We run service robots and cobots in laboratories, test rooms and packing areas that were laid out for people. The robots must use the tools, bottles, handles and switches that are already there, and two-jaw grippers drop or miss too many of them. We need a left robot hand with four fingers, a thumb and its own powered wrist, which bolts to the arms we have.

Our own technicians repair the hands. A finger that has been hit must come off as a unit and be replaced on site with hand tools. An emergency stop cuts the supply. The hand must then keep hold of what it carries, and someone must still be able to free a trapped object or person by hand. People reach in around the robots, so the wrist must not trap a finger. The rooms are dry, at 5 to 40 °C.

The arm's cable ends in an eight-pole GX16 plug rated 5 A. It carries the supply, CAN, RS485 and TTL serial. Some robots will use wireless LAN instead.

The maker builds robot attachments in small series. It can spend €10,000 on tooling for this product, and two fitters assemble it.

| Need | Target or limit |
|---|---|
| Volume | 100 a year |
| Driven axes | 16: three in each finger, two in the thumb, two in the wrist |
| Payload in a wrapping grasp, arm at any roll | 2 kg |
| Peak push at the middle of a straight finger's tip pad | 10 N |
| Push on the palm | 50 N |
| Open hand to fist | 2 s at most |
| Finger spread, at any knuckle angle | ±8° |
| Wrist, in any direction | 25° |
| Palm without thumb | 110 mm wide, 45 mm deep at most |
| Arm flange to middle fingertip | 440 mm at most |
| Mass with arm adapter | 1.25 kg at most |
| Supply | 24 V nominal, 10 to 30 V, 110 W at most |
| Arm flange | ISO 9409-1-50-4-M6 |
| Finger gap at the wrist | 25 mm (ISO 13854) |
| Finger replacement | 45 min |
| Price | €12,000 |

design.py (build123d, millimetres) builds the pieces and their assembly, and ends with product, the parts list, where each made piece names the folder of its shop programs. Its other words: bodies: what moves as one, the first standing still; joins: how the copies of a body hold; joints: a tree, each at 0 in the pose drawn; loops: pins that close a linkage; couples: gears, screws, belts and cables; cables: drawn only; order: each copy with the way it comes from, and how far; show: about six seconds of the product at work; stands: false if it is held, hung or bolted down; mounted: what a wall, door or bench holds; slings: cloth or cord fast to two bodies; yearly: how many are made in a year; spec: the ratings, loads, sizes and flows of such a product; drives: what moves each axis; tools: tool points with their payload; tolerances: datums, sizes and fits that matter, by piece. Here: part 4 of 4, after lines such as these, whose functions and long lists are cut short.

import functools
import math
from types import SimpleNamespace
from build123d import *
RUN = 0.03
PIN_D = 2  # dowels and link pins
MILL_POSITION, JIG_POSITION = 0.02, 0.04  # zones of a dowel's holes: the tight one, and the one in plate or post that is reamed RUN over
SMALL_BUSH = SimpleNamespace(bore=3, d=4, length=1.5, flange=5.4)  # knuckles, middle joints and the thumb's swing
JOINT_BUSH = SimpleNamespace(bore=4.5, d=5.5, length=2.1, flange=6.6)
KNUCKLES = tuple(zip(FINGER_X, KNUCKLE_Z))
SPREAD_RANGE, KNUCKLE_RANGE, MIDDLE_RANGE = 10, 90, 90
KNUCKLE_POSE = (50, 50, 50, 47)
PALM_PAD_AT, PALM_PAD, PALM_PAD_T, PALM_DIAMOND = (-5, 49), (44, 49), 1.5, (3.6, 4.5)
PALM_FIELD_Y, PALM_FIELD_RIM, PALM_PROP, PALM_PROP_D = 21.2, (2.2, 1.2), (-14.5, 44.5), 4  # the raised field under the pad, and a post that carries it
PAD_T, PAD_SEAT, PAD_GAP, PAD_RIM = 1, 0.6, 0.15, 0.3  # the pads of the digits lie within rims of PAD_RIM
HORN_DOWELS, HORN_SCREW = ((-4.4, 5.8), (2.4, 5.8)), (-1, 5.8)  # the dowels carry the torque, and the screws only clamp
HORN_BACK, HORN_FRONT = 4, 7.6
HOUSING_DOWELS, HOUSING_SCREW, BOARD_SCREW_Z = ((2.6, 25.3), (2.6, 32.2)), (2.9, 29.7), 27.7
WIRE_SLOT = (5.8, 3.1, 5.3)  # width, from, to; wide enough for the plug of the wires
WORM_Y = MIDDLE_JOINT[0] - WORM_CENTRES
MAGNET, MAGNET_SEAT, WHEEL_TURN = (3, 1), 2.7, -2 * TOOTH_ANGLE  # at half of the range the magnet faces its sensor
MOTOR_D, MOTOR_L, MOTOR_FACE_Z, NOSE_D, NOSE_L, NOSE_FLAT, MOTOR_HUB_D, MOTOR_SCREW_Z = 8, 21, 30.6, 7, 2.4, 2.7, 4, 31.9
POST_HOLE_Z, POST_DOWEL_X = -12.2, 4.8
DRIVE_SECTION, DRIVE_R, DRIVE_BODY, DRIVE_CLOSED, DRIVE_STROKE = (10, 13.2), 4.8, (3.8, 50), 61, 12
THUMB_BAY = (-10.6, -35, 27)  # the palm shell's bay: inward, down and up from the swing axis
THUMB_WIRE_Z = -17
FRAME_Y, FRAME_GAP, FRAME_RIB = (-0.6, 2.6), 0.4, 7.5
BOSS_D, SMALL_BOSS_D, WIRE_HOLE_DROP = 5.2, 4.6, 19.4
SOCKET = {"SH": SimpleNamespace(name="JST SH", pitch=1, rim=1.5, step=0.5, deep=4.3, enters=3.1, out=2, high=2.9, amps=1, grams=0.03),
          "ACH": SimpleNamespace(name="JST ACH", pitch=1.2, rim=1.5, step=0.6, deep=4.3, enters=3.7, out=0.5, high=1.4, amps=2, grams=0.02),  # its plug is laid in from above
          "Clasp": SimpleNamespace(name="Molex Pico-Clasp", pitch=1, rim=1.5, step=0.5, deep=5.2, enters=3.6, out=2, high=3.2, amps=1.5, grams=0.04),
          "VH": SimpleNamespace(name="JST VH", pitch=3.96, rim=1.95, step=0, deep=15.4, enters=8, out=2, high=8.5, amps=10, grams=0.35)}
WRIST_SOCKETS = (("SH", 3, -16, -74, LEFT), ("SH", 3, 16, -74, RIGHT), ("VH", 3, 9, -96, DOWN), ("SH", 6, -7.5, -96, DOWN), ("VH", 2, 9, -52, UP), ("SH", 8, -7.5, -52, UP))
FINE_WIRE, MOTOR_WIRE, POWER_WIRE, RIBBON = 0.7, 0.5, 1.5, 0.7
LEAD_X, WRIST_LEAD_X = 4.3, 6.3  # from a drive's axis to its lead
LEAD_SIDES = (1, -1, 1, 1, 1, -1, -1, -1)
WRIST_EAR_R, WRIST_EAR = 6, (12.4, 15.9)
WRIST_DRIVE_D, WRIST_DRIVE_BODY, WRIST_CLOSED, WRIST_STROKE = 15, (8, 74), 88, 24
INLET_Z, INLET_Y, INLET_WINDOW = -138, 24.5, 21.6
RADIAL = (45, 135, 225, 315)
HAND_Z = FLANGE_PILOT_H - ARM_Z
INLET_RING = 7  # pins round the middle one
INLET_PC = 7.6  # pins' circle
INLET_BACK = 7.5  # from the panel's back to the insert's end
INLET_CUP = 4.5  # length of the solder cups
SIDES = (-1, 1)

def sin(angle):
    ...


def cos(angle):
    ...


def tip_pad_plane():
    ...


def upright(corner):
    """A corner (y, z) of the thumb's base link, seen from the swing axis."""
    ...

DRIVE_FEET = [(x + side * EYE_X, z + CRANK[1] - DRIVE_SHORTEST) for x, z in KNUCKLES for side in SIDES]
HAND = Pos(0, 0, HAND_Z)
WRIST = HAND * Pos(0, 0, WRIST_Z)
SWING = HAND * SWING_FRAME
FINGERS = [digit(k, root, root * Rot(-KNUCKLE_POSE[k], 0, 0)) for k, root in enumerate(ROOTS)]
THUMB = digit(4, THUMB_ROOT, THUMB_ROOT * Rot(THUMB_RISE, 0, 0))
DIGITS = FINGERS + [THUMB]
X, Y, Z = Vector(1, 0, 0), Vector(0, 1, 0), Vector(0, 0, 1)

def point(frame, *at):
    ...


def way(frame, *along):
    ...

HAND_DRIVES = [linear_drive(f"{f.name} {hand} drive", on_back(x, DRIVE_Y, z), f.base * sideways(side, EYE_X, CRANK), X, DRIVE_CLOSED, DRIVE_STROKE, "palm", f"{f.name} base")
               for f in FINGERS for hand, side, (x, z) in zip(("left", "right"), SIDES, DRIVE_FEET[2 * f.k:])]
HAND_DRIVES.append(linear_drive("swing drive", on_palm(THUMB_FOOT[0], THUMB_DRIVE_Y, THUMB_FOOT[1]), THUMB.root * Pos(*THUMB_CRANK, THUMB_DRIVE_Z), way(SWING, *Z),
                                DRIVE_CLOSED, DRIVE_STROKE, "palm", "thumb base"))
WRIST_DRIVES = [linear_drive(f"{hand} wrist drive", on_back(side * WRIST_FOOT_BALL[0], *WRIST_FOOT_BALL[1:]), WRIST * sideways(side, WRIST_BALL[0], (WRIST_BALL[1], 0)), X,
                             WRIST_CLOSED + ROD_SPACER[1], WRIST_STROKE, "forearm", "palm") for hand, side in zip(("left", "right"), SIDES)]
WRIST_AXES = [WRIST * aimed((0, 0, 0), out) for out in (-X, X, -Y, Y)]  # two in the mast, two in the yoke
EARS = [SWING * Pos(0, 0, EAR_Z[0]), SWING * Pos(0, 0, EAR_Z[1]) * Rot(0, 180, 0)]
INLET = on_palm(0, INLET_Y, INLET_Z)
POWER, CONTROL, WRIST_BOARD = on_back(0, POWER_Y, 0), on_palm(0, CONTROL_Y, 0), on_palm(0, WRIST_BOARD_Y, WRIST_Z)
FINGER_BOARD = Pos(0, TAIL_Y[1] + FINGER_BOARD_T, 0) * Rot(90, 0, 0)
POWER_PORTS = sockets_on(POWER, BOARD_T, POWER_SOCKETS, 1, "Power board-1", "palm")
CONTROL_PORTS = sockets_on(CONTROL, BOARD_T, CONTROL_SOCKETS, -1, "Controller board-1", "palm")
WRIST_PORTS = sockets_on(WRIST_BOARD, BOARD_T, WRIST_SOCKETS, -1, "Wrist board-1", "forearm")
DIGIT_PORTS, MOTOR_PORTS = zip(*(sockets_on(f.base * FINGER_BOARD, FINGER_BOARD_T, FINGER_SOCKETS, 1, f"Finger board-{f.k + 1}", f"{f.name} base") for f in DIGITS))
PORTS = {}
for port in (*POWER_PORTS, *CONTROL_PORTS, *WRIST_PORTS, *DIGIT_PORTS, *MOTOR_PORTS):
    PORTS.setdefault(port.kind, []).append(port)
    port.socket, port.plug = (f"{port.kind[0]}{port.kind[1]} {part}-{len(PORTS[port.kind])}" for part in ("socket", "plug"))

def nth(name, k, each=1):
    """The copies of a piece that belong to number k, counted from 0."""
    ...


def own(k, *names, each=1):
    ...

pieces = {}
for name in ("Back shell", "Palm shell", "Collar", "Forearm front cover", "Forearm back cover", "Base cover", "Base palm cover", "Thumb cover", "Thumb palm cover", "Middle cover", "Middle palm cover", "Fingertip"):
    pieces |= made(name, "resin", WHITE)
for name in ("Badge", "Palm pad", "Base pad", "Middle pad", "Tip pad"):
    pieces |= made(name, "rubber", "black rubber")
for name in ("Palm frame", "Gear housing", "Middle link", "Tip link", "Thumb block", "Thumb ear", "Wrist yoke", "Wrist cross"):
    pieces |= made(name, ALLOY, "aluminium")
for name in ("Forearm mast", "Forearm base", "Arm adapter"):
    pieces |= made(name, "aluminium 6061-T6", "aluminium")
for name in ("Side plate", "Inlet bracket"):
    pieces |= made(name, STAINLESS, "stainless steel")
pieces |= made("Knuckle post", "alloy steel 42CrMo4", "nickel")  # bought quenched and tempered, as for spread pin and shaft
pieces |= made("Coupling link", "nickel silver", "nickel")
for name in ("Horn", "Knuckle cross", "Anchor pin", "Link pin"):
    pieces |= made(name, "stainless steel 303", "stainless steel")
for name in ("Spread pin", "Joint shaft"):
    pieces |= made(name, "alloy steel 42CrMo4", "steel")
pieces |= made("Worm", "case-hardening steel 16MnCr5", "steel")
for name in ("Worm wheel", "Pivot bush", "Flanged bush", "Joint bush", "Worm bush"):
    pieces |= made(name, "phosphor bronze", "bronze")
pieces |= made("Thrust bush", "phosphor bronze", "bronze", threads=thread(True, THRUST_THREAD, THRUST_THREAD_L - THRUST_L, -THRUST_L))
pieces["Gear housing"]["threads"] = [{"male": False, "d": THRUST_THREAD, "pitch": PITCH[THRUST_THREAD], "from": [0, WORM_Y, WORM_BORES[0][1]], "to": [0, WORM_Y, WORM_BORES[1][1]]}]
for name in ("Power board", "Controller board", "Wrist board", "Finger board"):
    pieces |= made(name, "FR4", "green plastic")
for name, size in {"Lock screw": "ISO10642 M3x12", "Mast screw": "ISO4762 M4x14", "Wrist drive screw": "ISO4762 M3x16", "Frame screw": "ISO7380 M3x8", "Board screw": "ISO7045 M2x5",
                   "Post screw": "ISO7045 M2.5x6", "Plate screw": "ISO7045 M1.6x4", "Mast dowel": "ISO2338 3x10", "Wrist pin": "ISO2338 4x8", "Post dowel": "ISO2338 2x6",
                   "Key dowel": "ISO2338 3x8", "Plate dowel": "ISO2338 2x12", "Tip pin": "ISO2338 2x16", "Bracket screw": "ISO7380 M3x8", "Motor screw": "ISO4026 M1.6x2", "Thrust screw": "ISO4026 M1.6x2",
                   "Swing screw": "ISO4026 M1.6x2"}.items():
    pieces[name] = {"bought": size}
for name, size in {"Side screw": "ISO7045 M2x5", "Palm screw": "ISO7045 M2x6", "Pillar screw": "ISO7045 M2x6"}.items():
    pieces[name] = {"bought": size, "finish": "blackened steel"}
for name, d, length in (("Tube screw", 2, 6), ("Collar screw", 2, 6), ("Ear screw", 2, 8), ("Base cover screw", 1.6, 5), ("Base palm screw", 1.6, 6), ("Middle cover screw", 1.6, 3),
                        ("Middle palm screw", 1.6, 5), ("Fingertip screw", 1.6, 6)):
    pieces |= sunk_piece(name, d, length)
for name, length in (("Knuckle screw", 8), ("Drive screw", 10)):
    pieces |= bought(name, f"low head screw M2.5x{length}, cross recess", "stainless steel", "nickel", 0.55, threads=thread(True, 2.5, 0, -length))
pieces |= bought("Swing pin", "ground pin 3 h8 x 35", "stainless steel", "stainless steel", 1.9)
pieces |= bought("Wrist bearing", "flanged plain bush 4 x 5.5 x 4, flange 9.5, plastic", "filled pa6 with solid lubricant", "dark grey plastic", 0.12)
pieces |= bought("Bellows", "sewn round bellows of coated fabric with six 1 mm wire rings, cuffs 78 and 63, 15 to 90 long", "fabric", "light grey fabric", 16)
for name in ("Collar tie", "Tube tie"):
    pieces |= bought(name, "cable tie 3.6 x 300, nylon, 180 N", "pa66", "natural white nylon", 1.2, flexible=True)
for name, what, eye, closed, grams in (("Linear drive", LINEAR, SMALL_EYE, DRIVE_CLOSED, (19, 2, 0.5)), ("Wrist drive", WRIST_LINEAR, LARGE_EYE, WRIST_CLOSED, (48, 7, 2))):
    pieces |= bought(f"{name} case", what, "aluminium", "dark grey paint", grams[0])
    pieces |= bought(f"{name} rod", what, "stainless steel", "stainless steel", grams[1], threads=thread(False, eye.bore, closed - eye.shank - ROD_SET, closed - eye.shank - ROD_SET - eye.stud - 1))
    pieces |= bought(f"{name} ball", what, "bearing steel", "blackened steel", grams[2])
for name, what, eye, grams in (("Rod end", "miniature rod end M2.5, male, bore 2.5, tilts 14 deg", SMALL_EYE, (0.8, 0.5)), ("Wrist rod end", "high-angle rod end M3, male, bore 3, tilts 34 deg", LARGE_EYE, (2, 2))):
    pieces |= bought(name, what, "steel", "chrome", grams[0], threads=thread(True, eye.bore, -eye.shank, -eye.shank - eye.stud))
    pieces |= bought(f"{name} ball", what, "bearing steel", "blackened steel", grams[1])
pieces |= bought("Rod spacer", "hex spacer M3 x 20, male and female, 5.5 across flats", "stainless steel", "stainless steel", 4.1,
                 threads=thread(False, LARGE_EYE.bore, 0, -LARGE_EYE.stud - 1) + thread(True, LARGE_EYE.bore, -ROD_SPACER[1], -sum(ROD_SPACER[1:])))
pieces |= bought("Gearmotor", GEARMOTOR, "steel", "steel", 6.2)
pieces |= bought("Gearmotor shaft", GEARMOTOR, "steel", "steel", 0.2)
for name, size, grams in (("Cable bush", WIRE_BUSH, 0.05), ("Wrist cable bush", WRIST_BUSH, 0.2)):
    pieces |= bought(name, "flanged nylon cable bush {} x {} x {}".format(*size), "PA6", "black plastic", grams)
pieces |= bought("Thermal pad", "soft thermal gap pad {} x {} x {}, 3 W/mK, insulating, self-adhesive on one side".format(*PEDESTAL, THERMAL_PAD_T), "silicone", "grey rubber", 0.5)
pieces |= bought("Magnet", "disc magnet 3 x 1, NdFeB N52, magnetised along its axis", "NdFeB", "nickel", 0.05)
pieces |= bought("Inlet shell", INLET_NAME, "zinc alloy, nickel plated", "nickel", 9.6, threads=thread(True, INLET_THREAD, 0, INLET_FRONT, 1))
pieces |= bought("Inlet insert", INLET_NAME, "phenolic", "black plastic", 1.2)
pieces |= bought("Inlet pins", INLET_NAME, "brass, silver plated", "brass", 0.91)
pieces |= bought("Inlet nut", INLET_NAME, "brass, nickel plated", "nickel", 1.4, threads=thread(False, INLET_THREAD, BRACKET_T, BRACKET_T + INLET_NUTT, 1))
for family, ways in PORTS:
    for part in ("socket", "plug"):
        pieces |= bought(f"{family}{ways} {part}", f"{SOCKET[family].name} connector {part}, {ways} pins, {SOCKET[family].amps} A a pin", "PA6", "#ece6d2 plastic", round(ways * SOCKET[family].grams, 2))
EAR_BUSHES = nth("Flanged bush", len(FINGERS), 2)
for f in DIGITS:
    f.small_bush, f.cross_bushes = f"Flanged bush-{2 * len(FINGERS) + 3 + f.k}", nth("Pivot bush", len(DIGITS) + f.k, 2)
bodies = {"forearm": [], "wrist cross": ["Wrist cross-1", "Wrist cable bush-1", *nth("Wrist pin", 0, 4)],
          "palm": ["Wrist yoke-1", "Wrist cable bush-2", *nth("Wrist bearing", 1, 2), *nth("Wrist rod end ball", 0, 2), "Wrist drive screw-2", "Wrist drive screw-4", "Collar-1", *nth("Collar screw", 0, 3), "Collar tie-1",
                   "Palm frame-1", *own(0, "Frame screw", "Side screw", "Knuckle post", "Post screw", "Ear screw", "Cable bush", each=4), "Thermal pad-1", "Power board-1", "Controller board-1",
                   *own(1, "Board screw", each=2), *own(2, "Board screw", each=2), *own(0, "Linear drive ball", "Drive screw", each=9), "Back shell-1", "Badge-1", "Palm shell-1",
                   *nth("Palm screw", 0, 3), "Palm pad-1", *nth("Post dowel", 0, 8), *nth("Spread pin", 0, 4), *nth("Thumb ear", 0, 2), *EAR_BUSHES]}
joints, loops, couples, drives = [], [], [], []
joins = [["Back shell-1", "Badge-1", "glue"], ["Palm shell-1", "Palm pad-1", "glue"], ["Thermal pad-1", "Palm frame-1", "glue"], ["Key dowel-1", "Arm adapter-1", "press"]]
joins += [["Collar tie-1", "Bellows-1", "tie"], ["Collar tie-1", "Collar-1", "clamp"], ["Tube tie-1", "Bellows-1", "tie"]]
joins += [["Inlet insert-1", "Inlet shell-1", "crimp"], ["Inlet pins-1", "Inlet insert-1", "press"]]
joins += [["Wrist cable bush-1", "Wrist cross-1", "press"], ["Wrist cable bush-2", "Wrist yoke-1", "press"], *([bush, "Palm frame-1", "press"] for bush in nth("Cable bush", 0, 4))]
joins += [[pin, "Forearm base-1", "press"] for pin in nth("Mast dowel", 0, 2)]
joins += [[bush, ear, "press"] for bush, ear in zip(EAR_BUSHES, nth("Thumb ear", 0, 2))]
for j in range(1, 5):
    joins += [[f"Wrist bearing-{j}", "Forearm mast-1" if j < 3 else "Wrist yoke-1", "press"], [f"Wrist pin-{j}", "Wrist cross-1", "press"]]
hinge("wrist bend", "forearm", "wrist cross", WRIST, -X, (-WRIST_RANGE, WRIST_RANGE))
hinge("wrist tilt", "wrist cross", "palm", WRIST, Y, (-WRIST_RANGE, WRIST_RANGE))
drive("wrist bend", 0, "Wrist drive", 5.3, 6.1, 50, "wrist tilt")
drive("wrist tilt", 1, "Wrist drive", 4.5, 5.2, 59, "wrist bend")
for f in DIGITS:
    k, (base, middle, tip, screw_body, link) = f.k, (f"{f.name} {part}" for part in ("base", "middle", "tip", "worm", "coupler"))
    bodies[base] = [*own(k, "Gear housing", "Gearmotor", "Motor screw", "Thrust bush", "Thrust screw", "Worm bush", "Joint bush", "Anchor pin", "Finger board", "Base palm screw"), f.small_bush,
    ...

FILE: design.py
for piece, end, group in (("Linear drive", "Rod end", HAND_DRIVES), ("Wrist drive", "Wrist rod end", WRIST_DRIVES)):
    for k, d in enumerate(group):
        d.unit, d.rod_end = own(k, f"{piece} case", f"{piece} rod", f"{piece} ball"), own(k, end, f"{end} ball")
        d.spacer = nth("Rod spacer", k) if group is WRIST_DRIVES else []
        bodies[f"{d.name} case"], bodies[f"{d.name} rod"] = d.unit[:1], [d.unit[1], *d.spacer, d.rod_end[0]]
        joints.append({"name": f"{d.name} eye", "type": "ball", "on": d.on, "moves": f"{d.name} case", "at": d.foot.position, "axis": way(d.case, *Z), "range": [-4, 4]})
        joints.append({"name": d.name, "type": "slide", "on": f"{d.name} case", "moves": f"{d.name} rod", "at": d.ball.position, "axis": way(d.case, *Z), "range": [-d.out, d.stroke - d.out]})
        loops.append({"between": [f"{d.name} rod", d.pulls], "type": "ball", "at": d.ball.position, "axis": way(d.ball, *Z)})

for port in (port for kind in PORTS.values() for port in kind):
    bodies[port.body] += [port.socket, port.plug]
    joins += [[port.socket, port.board, "solder"], [port.plug, port.socket, "press"]]


def put(copies, frame=HAND, comes=Z, travel=20):
    return {"put": [copies] if isinstance(copies, str) else copies, "from": way(frame, *comes), "travel": travel}


def group(name, first, *steps):
    return {"group": name, "steps": [{"put": [first] if isinstance(first, str) else first}, *steps]}


def from_sides(frame, *names, k, each=2):
    """One step from the left and one from the right of a link."""
    return [put([copy for name in names for copy in nth(name, k, each)[half]], frame, side * X) for side, half in zip(SIDES, (slice(each // 2), slice(each // 2, None)))]


def populate(ports, frame):
    return group(ports[0].board, ports[0].board, put([port.socket for port in ports], frame, Z, 6))


def plug_in(ports):
    return [put(port.plug, port.place, Z if port.kind[0] == "ACH" else -Y, SOCKET[port.kind[0]].enters + 0.2) for port in ports]


def hang(d, screw_copy, comes):
    """A drive gets its rod end, and is screwed to the link that it moves."""
    return [group(d.name, d.unit, put(d.rod_end, d.case)), put(f"@{d.name}", *comes), put(screw_copy, d.ball)]


def digit_steps(f):
    """The lead's flat plug goes through the base cover's slot and the slit behind the gearmotor before the board is laid in. With the digit straight, tray and board lift off again."""
    k, one = f.k, lambda *names: own(f.k, *names)
    plates, dowels, screws = nth("Side plate", k, 2), nth("Plate dowel", k, 4), nth("Plate screw", k, 4)
    from_slot = lambda copy, side, bush: {"put": [copy], "path": [way(f.base, -side * (bush.length + 0.2), 0, 0), way(f.base, 0, 15, 0)]}
    steps = [from_slot(f"Joint bush-{k + 1}", 1, JOINT_BUSH), from_slot(f.small_bush, -1, SMALL_BUSH), *(put(one(name), f.base, -Z, 25) for name in ("Worm bush", "Worm", "Thrust bush")),
             put(one("Thrust screw"), f.base, X), put(one("Gearmotor", "Gearmotor shaft"), f.base, -Z), put(one("Motor screw"), f.base, X),
             group(f"{f.name} wheel", one("Worm wheel"), put(one("Magnet"), f.middle * Rot(WHEEL_TURN, 0, 0), Y, 4)), put(f"@{f.name} wheel", f.base, Y),
             put(one("Anchor pin"), f.base, -X), put(dowels[2:], f.base, X)]
    if f is not THUMB:
        steps += [group(plate, plate, put(bush, f.base, -side * X)) for plate, bush, side in zip(plates, nth("Flanged bush", k, 2), SIDES)]
        plates = [f"@{plate}" for plate in plates]
    steps += [put(plates[0], f.base, -X), put(screws[1], f.base, -X),
              group(f"{f.name} rear block", "Thumb block-1" if f is THUMB else one("Horn"), put(dowels[:2], f.base, X)), put(f"@{f.name} rear block", f.base, X), put(screws[0], f.base, -X)]
    if f is not THUMB:
        steps += [group(f"{f.name} post", one("Knuckle cross"), *(put(bush, f.root, side * Y) for bush, side in zip(f.cross_bushes, SIDES)), put(one("Knuckle post"), f.root, -Z), put(one("Spread pin"), f.root, Y)),
                  put(f"@{f.name} post", f.base, X)]
    steps += [put(plates[1], f.base, X), put(screws[2:], f.base, X)]
    board = populate([DIGIT_PORTS[k], MOTOR_PORTS[k]], f.base * FINGER_BOARD)
    board["steps"] += plug_in([DIGIT_PORTS[k], MOTOR_PORTS[k]])
    lift = lambda copy: {"put": [copy], "path": [way(f.base, 0, 0.5, 0), way(f.root, 0, 0, 14)]} if f is THUMB else put(copy, f.base, Y, 12)  # past the thumb's swing block
    steps += [board, lift(f"@Finger board-{k + 1}"), lift("Thumb palm cover-1" if f is THUMB else f"Base palm cover-{k + 1}"), put(one("Base palm screw"), f.base, Y, 7),
              put(one("Coupling link"), f.base, -X), put(one("Middle link"), f.middle, Z, 45), put(one("Joint shaft"), f.base, X),
              group(f"{f.name} tip link", one("Tip link"), *from_sides(f.tip, "Pivot bush", k=k)), put(f"@{f.name} tip link", f.middle, -Y), put(one("Tip pin"), f.base, X), put(one("Link pin"), f.base, -X),
              put(one("Middle cover"), f.middle, -Y), *from_sides(f.middle, "Middle cover screw", k=k, each=4),
              put(one("Middle palm cover"), f.middle, Y, 6), put(one("Middle palm screw"), f.middle, Y, 9), put(one("Middle pad"), f.middle, Y, 4),
              put("Thumb cover-1" if f is THUMB else one("Base cover"), f.base, -Y), *from_sides(f.base, "Base cover screw", k=k, each=4),
              put(one("Fingertip"), f.tip, Z), *from_sides(f.tip, "Fingertip screw", k=k), put(one("Tip pad"), f.tip * tip_pad_plane().location, Z, 4)]
    if f is THUMB:
        steps += hang(HAND_DRIVES[8], "Drive screw-10", (SWING, Z))
    else:
        steps += [put(one("Base pad"), f.base, Y, 4), *(step for j, side in enumerate(SIDES) for step in hang(HAND_DRIVES[2 * k + j], f"Knuckle screw-{2 * k + j + 1}", (f.base, side * X)))]
    return group(f.name, one("Gear housing"), *steps)


def radially(name, turn):
    return [put(f"{name}-{j + 1}", Rot(0, 0, angle + turn), X) for j, angle in enumerate(RADIAL)]


def line_ear(j):
    return put(f"Wrist bearing-{j + 1}", WRIST_AXES[j], -Z, 6)


order = [
    {"put": ["Arm adapter-1"]}, put("Key dowel-1"),
    group("forearm", "Forearm base-1", put(nth("Mast dowel", 0, 2)), put("Forearm mast-1"), put(nth("Mast screw", 0, 2), HAND, -Z), line_ear(0), line_ear(1),
          group("inlet", "Inlet bracket-1", put(["Inlet shell-1", "Inlet insert-1", "Inlet pins-1"], HAND, -Y, 16), put("Inlet nut-1", HAND, Y)), put("@inlet", HAND, Y), put(nth("Bracket screw", 0, 2), HAND, Y),
          populate(WRIST_PORTS, WRIST_BOARD), put("@Wrist board-1", HAND, Y, 30), put(nth("Board screw", 0, 2), HAND, Y), *plug_in(WRIST_PORTS),
          *(step for k, d in enumerate(WRIST_DRIVES) for step in (group(d.name, d.unit, put(d.spacer, d.case), put(d.rod_end, d.case)), put(f"@{d.name}", HAND, -Y), put(f"Wrist drive screw-{2 * k + 1}", HAND, -Y)))),
    put("@forearm"), *radially("Lock screw", 45),
    put("Wrist cross-1"), put("Wrist cable bush-1"), *(put(f"Wrist pin-{j + 1}", WRIST_AXES[j], Z, 30) for j in (0, 1)),
    group("yoke", "Wrist yoke-1", line_ear(2), line_ear(3), put("Wrist cable bush-2", HAND, -Z, 30)), put("@yoke"), *(put(f"Wrist pin-{j + 1}", WRIST_AXES[j], Z, 30) for j in (2, 3)),
    *(put(f"Wrist drive screw-{2 * k + 2}", d.ball, Z, 30) for k, d in enumerate(WRIST_DRIVES)),
    put("Forearm front cover-1", HAND, Y, 45), put("Pillar screw-2", HAND, Y, 32), put("Forearm back cover-1", HAND, -Y, 45), put("Pillar screw-1", HAND, -Y, 32), *radially("Tube screw", 0),
    put("Bellows-1", HAND, Z, 75), put("Collar-1", HAND, Z, 40), put(nth("Collar screw", 0, 3)), {"put": ["Collar tie-1", "Tube tie-1"], "in_place": "tied"},
    group("frame", "Palm frame-1", put(nth("Post dowel", 0, 8), HAND, -Y), put(nth("Cable bush", 0, 4), HAND, Y),
          *(step for j, ear in enumerate(EARS) for step in (group(f"ear {j + 1}", f"Thumb ear-{j + 1}", put(EAR_BUSHES[j], ear)), put(f"@ear {j + 1}", HAND, Y))),
          put(nth("Ear screw", 0, 4), HAND, -Y)),
    put("@frame"), put(nth("Frame screw", 0, 4), HAND, -Y),
    put("Thermal pad-1", HAND, -Y), populate(POWER_PORTS, POWER), put("@Power board-1", HAND, -Y), put(nth("Board screw", 1, 2), HAND, -Y), *plug_in(POWER_PORTS),
    populate(CONTROL_PORTS, CONTROL), put("@Controller board-1", HAND, Y), put(nth("Board screw", 2, 2), HAND, Y), *plug_in(CONTROL_PORTS),
    digit_steps(THUMB), put("@thumb", HAND, Y, 40), put("Swing pin-1", SWING, Z, 40), put("Swing screw-1", THUMB.root, X, 6), put("Drive screw-9", HAND, Y),
    *(step for f in FINGERS for step in (digit_steps(f), {"put": [f"@{f.name}"], "path": [[0, -4, 0], [0, 0, 110]]}, put([f"Post screw-{f.k + 1}", *nth("Drive screw", f.k, 2)], HAND, -Y))),
    {"put": ["Palm shell-1"], "path": [[0, 3, 0], [-4, 25, 0], [-110, 0, 0]]}, put(nth("Palm screw", 0, 3), HAND, Y), put("Palm pad-1", HAND, Y, 5),
    put("Back shell-1", HAND, -Y, 30), *from_sides(HAND, "Side screw", k=0, each=4), put("Badge-1", HAND, -Y, 5),
]


def station(body, frame, x, y, z, heading=None, side=X):
    """A point on a cable's way; wires that run together lie next to each other along side."""
    return SimpleNamespace(body=body, at=point(frame, x, y, z), heading=heading and way(frame, *heading), side=way(frame, *side))


def in_palm(*at, **more):
    return station("palm", HAND, *at, **more)


def in_forearm(*at, **more):
    return station("forearm", HAND, *at, **more)


def at_plug(port, heading, pin=0):
    """The back of a plug; heading is -1 for a wire that leaves it, and 1 for one that enters."""
    kind = SOCKET[port.kind[0]]
    return station(port.body, port.place, pin * kind.pitch, -kind.out, kind.high / 2, (0, heading, 0))


def wires(d, colours, *stations):
    through, side = [], stations[0].side
    for before, here, after in zip((None, *stations), stations, (*stations[1:], None)):
        heading = here.heading or (here.at - before.at) / (here.at - before.at).length ** 2 + (after.at - here.at) / (after.at - here.at).length ** 2
        heading = heading.normalized()
        level = (here.side - heading * here.side.dot(heading)).normalized()
        side = level if level.dot(side) >= 0 else -level
        through.append((here.body, here.at, heading, side))
    return [{"d": d, "finish": f"{colour} plastic", "through": [[body, at + side * (k - (len(colours) - 1) / 2) * (d + 0.1), heading] for body, at, heading, side in through]}
            for k, colour in enumerate(colours)]


def into_digit(f):
    """Through the slot in the base cover, over the horn and behind the gearmotor to the finger board."""
    body, slot, gap = f"{f.name} base", sum(WIRE_SLOT[1:]) / 2, (HORN_FRONT + MOTOR_FACE_Z - MOTOR_L) / 2
    return (station(body, f.base, 0, -8.2, slot, (0, 1, 1)), station(body, f.base, 0, -7, 6.2, (0, 0.45, 1)), station(body, f.base, 0, -3.8, gap, Y),
            station(body, f.base, 0, 0.5, gap - 0.2, Y), at_plug(DIGIT_PORTS[f.k], 1))


# Rails
#   Supply, 10 to 30 V, 5 A: GX16 pins 1 and 2 -> wrist board (fuse, surge clamp) -> both wrist drives, and through the wrist to the power board.
#     All drives at their peak take 110 W; under 22 V the controller, which measures the supply, lowers their current limits to stay within 5 A.
#   Motors A, 8 V, 5 A: first step-down converter on the power board -> seven knuckle drives (4.9 A at peak).
#   Motors B, 8 V, 5 A: second converter -> the little finger's outer drive, and by three cores of the link lead (4.3 A on contacts of 1.5 A) to the controller
#     -> swing drive, logic and five finger boards (5 A at peak).
#   Logic, 3.3 V, 2 A: step-down converter on the controller; each finger board has its own regulator.
#   Each thin lead starts behind a resettable fuse: 0.75 A for a digit or a linear drive, 1.1 A for a wrist drive, 1.5 A for each supply core of the link lead.
# Drivers and sensors
#   Each linear drive holds its own driver and position sensor; its lead brings power, ground and the drive bus (0.7 A at peak, 1 A on a wrist drive at 10 V).
#   Each gearmotor is plugged into the driver of its finger board, which chops at 0.67 A and reports the current. From it the board's processor sets the grip force and sums the winding's heat.
#     A stalled motor is switched off after 0.3 s, and the worm holds the grip; a thermistor over the motor stops it at 70 C.
#   The finger board also reads the magnet in the worm wheel and learns its curve; four wires bring 8 V, ground and a serial pair.
#   CAN, RS485 and TTL serial run from GX16 pins 3 to 8 over the wrist board and the wrist lead to the controller, whose module is also the radio.
#     A diode array clamps the RS485 pair at the controller's socket, and a pull-down keeps its driver off while the processor starts.
# Stop
#   The host's emergency stop cuts the supply; the lead screws lock themselves, and friction holds the worms. A watchdog halts the drives when commands cease.
#   Without power each bent digit is wound open by a 2 mm screwdriver in the slot of its worm, under the hood of its base cover.
#   A knuckle is freed from the back: four side screws release the back shell, and the two drive screws under it release the finger's drives.
#   The wrist is freed under the collar's edge: cut the collar tie, push the bellows down, and take out the screws of both rod ends.
# A bead of silicone holds each finger's wires in their bush and in the cover's slot; it is not drawn
HARNESS = ("orange", "grey", "green", "green")
cables = []
for f, port, (x, z), bends in zip(FINGERS, CONTROL_PORTS, KNUCKLES, ((), (), ((2.5, 7.4, 89), (12.5, 6.8, 94)), ((11, 7.7, 88.4), (22, 7.7, 92), (35, 7.4, 94)))):
    through = z - WIRE_HOLE_DROP + 2
    cables += wires(FINE_WIRE, HARNESS, at_plug(port, -1), *(in_palm(*at) for at in bends), in_palm(x, FRAME_Y[1], through - 0.6, heading=(0, -1, 0.15)), in_palm(x, -4, z - 16.2, heading=(0, -1, 0.1)),
                    in_palm(x, -11.5, z - 14.6), in_palm(x, -15.2, z - 8), station(f"{f.name} base", f.base, 0, -11.2, -4.6), station(f"{f.name} base", f.base, 0, -11.3, 0), *into_digit(f))  # with slack for a full bend
cables += wires(FINE_WIRE, HARNESS, at_plug(CONTROL_PORTS[4], -1), in_palm(20.6, 7.2, 48), in_palm(24, 6.8, 34), in_palm(26.5, 8.5, 22),
                station("palm", SWING, THUMB_BAY[0], -5, THUMB_WIRE_Z, (1, 0.3, 0), Y), station("palm", SWING, -1, -1, THUMB_WIRE_Z - 1.5, side=Y),
                station("thumb base", THUMB.root, 0, -8.4, -11), *into_digit(THUMB))
for f, port in zip(DIGITS, MOTOR_PORTS):  # from the gearmotor's rear, along the finger board to its socket
    body, rear = f"{f.name} base", MOTOR_FACE_Z - MOTOR_L
    cables += wires(MOTOR_WIRE, ("red", "black"), station(body, f.base, 2.7, WORM_Y, rear, -Z), station(body, f.base, 2.9, WORM_Y + 1.7, rear - 1.6, Y), station(body, f.base, 3.5, 0.4, rear - 1.5, Y),
                    station(body, f.base, 3.8, 2.3, rear + 1, Z), station(body, f.base, 3.9, 2.5, 16.6, Z), at_plug(port, 1))

for d, port, side, (x, z) in zip(HAND_DRIVES, POWER_PORTS, LEAD_SIDES, DRIVE_FEET):
    past_eye = [station(f"{d.name} case", d.case, side * LEAD_X, 0, -1, -Z)] if port.place.position.Z < HAND_Z + z - 8 or port in POWER_PORTS[:2] else []
    cables += wires(RIBBON, ["black"], station(f"{d.name} case", d.case, side * LEAD_X, 0, DRIVE_BODY[0], -Z), *past_eye, at_plug(port, 1))
cables += wires(RIBBON, ["black"], station("swing drive case", HAND_DRIVES[8].case, LEAD_X, 0, DRIVE_BODY[0], -Z), in_palm(-30, 10.6, 39.5, heading=Z), at_plug(CONTROL_PORTS[7], 1))
cables += wires(RIBBON, ["grey"], at_plug(POWER_PORTS[9], -1), in_palm(-1.5, -2.5, 12, heading=(0, 1, 0.3)), in_palm(-4, 3.8, 17.5), in_palm(-17.5, 3.8, 27), in_palm(-20.5, 3.8, 37, heading=Z), at_plug(CONTROL_PORTS[6], 1))
cables += wires(RIBBON, ["grey"], at_plug(WRIST_PORTS[5], -1), in_forearm(-6, 10.5, -54), in_forearm(-3, 5.5, -36), station("wrist cross", WRIST, 0, 2, 0, Z), in_palm(0, 1.8, -3, heading=Z), in_palm(0.5, 3.8, 16),
                in_palm(-6.5, 3.8, 29), in_palm(-8.5, 3.9, 39.5, heading=Z), at_plug(CONTROL_PORTS[5], 1))
for side, colour in zip(SIDES, ("black", "red")):
    cables += wires(POWER_WIRE, [colour], at_plug(WRIST_PORTS[4], -1, -side / 2), in_forearm(7.5 + 1.6 * side, 13, -54), in_forearm(4 + 1.2 * side, 6, -36), station("wrist cross", WRIST, side, -1, 0, Z),
                    in_palm(side, -1.6, -1, heading=(-0.1, -0.25, 1)), at_plug(POWER_PORTS[8], 1, -side / 2))

for d, port, side in zip(WRIST_DRIVES, WRIST_PORTS, SIDES):
    cables += wires(RIBBON, ["black"], station(f"{d.name} case", d.case, side * WRIST_LEAD_X, 0, WRIST_DRIVE_BODY[0], -Z), in_forearm(side * 21.5, -10.5, -138, heading=Y),
                    in_forearm(side * 22.5, -4, -130), in_forearm(side * 24, 8.5, -104), at_plug(port, 1))
CUPS = [(INLET_PC / 2 * cos(90 + (k + 0.5) * 360 / INLET_RING), INLET_PC / 2 * sin(90 + (k + 0.5) * 360 / INLET_RING)) for k in range(INLET_RING)] + [(0, 0)]
for (x, y), (d, colour, port, pin) in zip(sorted(CUPS), [(POWER_WIRE, "red", 2, -1), (POWER_WIRE, "black", 2, 1), *((FINE_WIRE, "grey", 3, k - 2.5) for k in range(6))]):
    out, cup = math.copysign(1, WRIST_SOCKETS[port][2]), -INLET_BACK - INLET_CUP
    bow = station("forearm", INLET, x, y, cup, -Z), in_forearm(-x + 3 * out, WRIST_EAR_R + 1.2, INLET_Z + y + 4.5, heading=(0.5 * out, 0, 1))
    cables += wires(d, [colour], *bow, at_plug(WRIST_PORTS[port], 1, pin))


def grip(knuckle, middle):
    """All four fingers at these angles from straight."""
    return {name: angle for f in FINGERS for name, angle in ((f"{f.name} knuckle", knuckle - KNUCKLE_POSE[f.k]), (f.bend, middle - f.middle_pose))}


def fan(share):
    return {f"{f.name} spread": share * SPREAD_RANGE * (f.k - 1.5) / 1.5 for f in FINGERS}


show, pose = [], {d["joint"]: 0 for d in drives}
for seconds, change in ((1.2, {**grip(0, 2), **fan(1), "thumb bend": -25}),
                        (0.8, {**fan(0), "wrist tilt": 22}),
                        (0.9, {"wrist tilt": 0, "wrist bend": -25, "thumb swing": 55}),
                        (1.2, {**grip(42, 30), "thumb bend": 10, "wrist bend": 20}),
                        (0.7, {"thumb swing": -15, "thumb bend": -5, "wrist bend": 0}),
                        (1, grip(85, 73)),
                        (0.8, dict(pose))):
    pose = pose | change
    show.append({"move": pose, "seconds": seconds})


def dowel_holes(d, zone, places):
    return {"features": [{"at": list(at), "d": d, "size": "H7", "position": zone} for at in places]}


tolerances = {
    "Side plate": dowel_holes(PIN_D + RUN, JIG_POSITION, [(0, *at) for at in HORN_DOWELS + HOUSING_DOWELS]),
    "Horn": dowel_holes(PIN_D, MILL_POSITION, [(0, *at) for at in HORN_DOWELS]),
    "Gear housing": dowel_holes(PIN_D, MILL_POSITION, [(0, *at) for at in HOUSING_DOWELS]),
    "Thumb block": dowel_holes(PIN_D, MILL_POSITION, [(0, *upright(at)) for at in HORN_DOWELS]),
    "Knuckle post": dowel_holes(PIN_D + RUN, JIG_POSITION, [(side * POST_DOWEL_X, 0, POST_HOLE_Z) for side in SIDES]),
    "Palm frame": dowel_holes(PIN_D, MILL_POSITION, [(x + side * POST_DOWEL_X, 0, z + POST_HOLE_Z) for x, z in KNUCKLES for side in SIDES]),
}

product = {
    "name": "Dexterous robot hand, 16 axes",
    "yearly": 100,
    "pieces": pieces, "bodies": bodies, "joins": joins, "joints": joints, "loops": loops, "couples": couples, "drives": drives, "cables": cables, "order": order, "show": show,
    "slings": [["Bellows-1", "forearm", "palm"]],
    "tolerances": tolerances,
    "tools": [{"on": "Palm shell-1", "at": point(HAND, 5, 45, 75), "payload_kg": 2}],
    "stands": False, "mounted": ["Arm adapter-1"],
    "spec": {"grams": 1050, "volts": 24, "watts": 110, "mates": [["Arm adapter-1", "PCD 50"]],
             "loads": [{"on": "Fingertip-3", "newtons": 10, "way": way(FINGERS[2].tip, 0, -1, 0), "at": (FINGERS[2].tip * tip_pad_plane().location).position},
                       {"on": "Palm shell-1", "newtons": 50, "way": [0, -1, 0], "at": point(HAND, PALM_PAD_AT[0], PALM_FIELD_Y - PAD_SEAT, PALM_PAD_AT[1])}]},
}
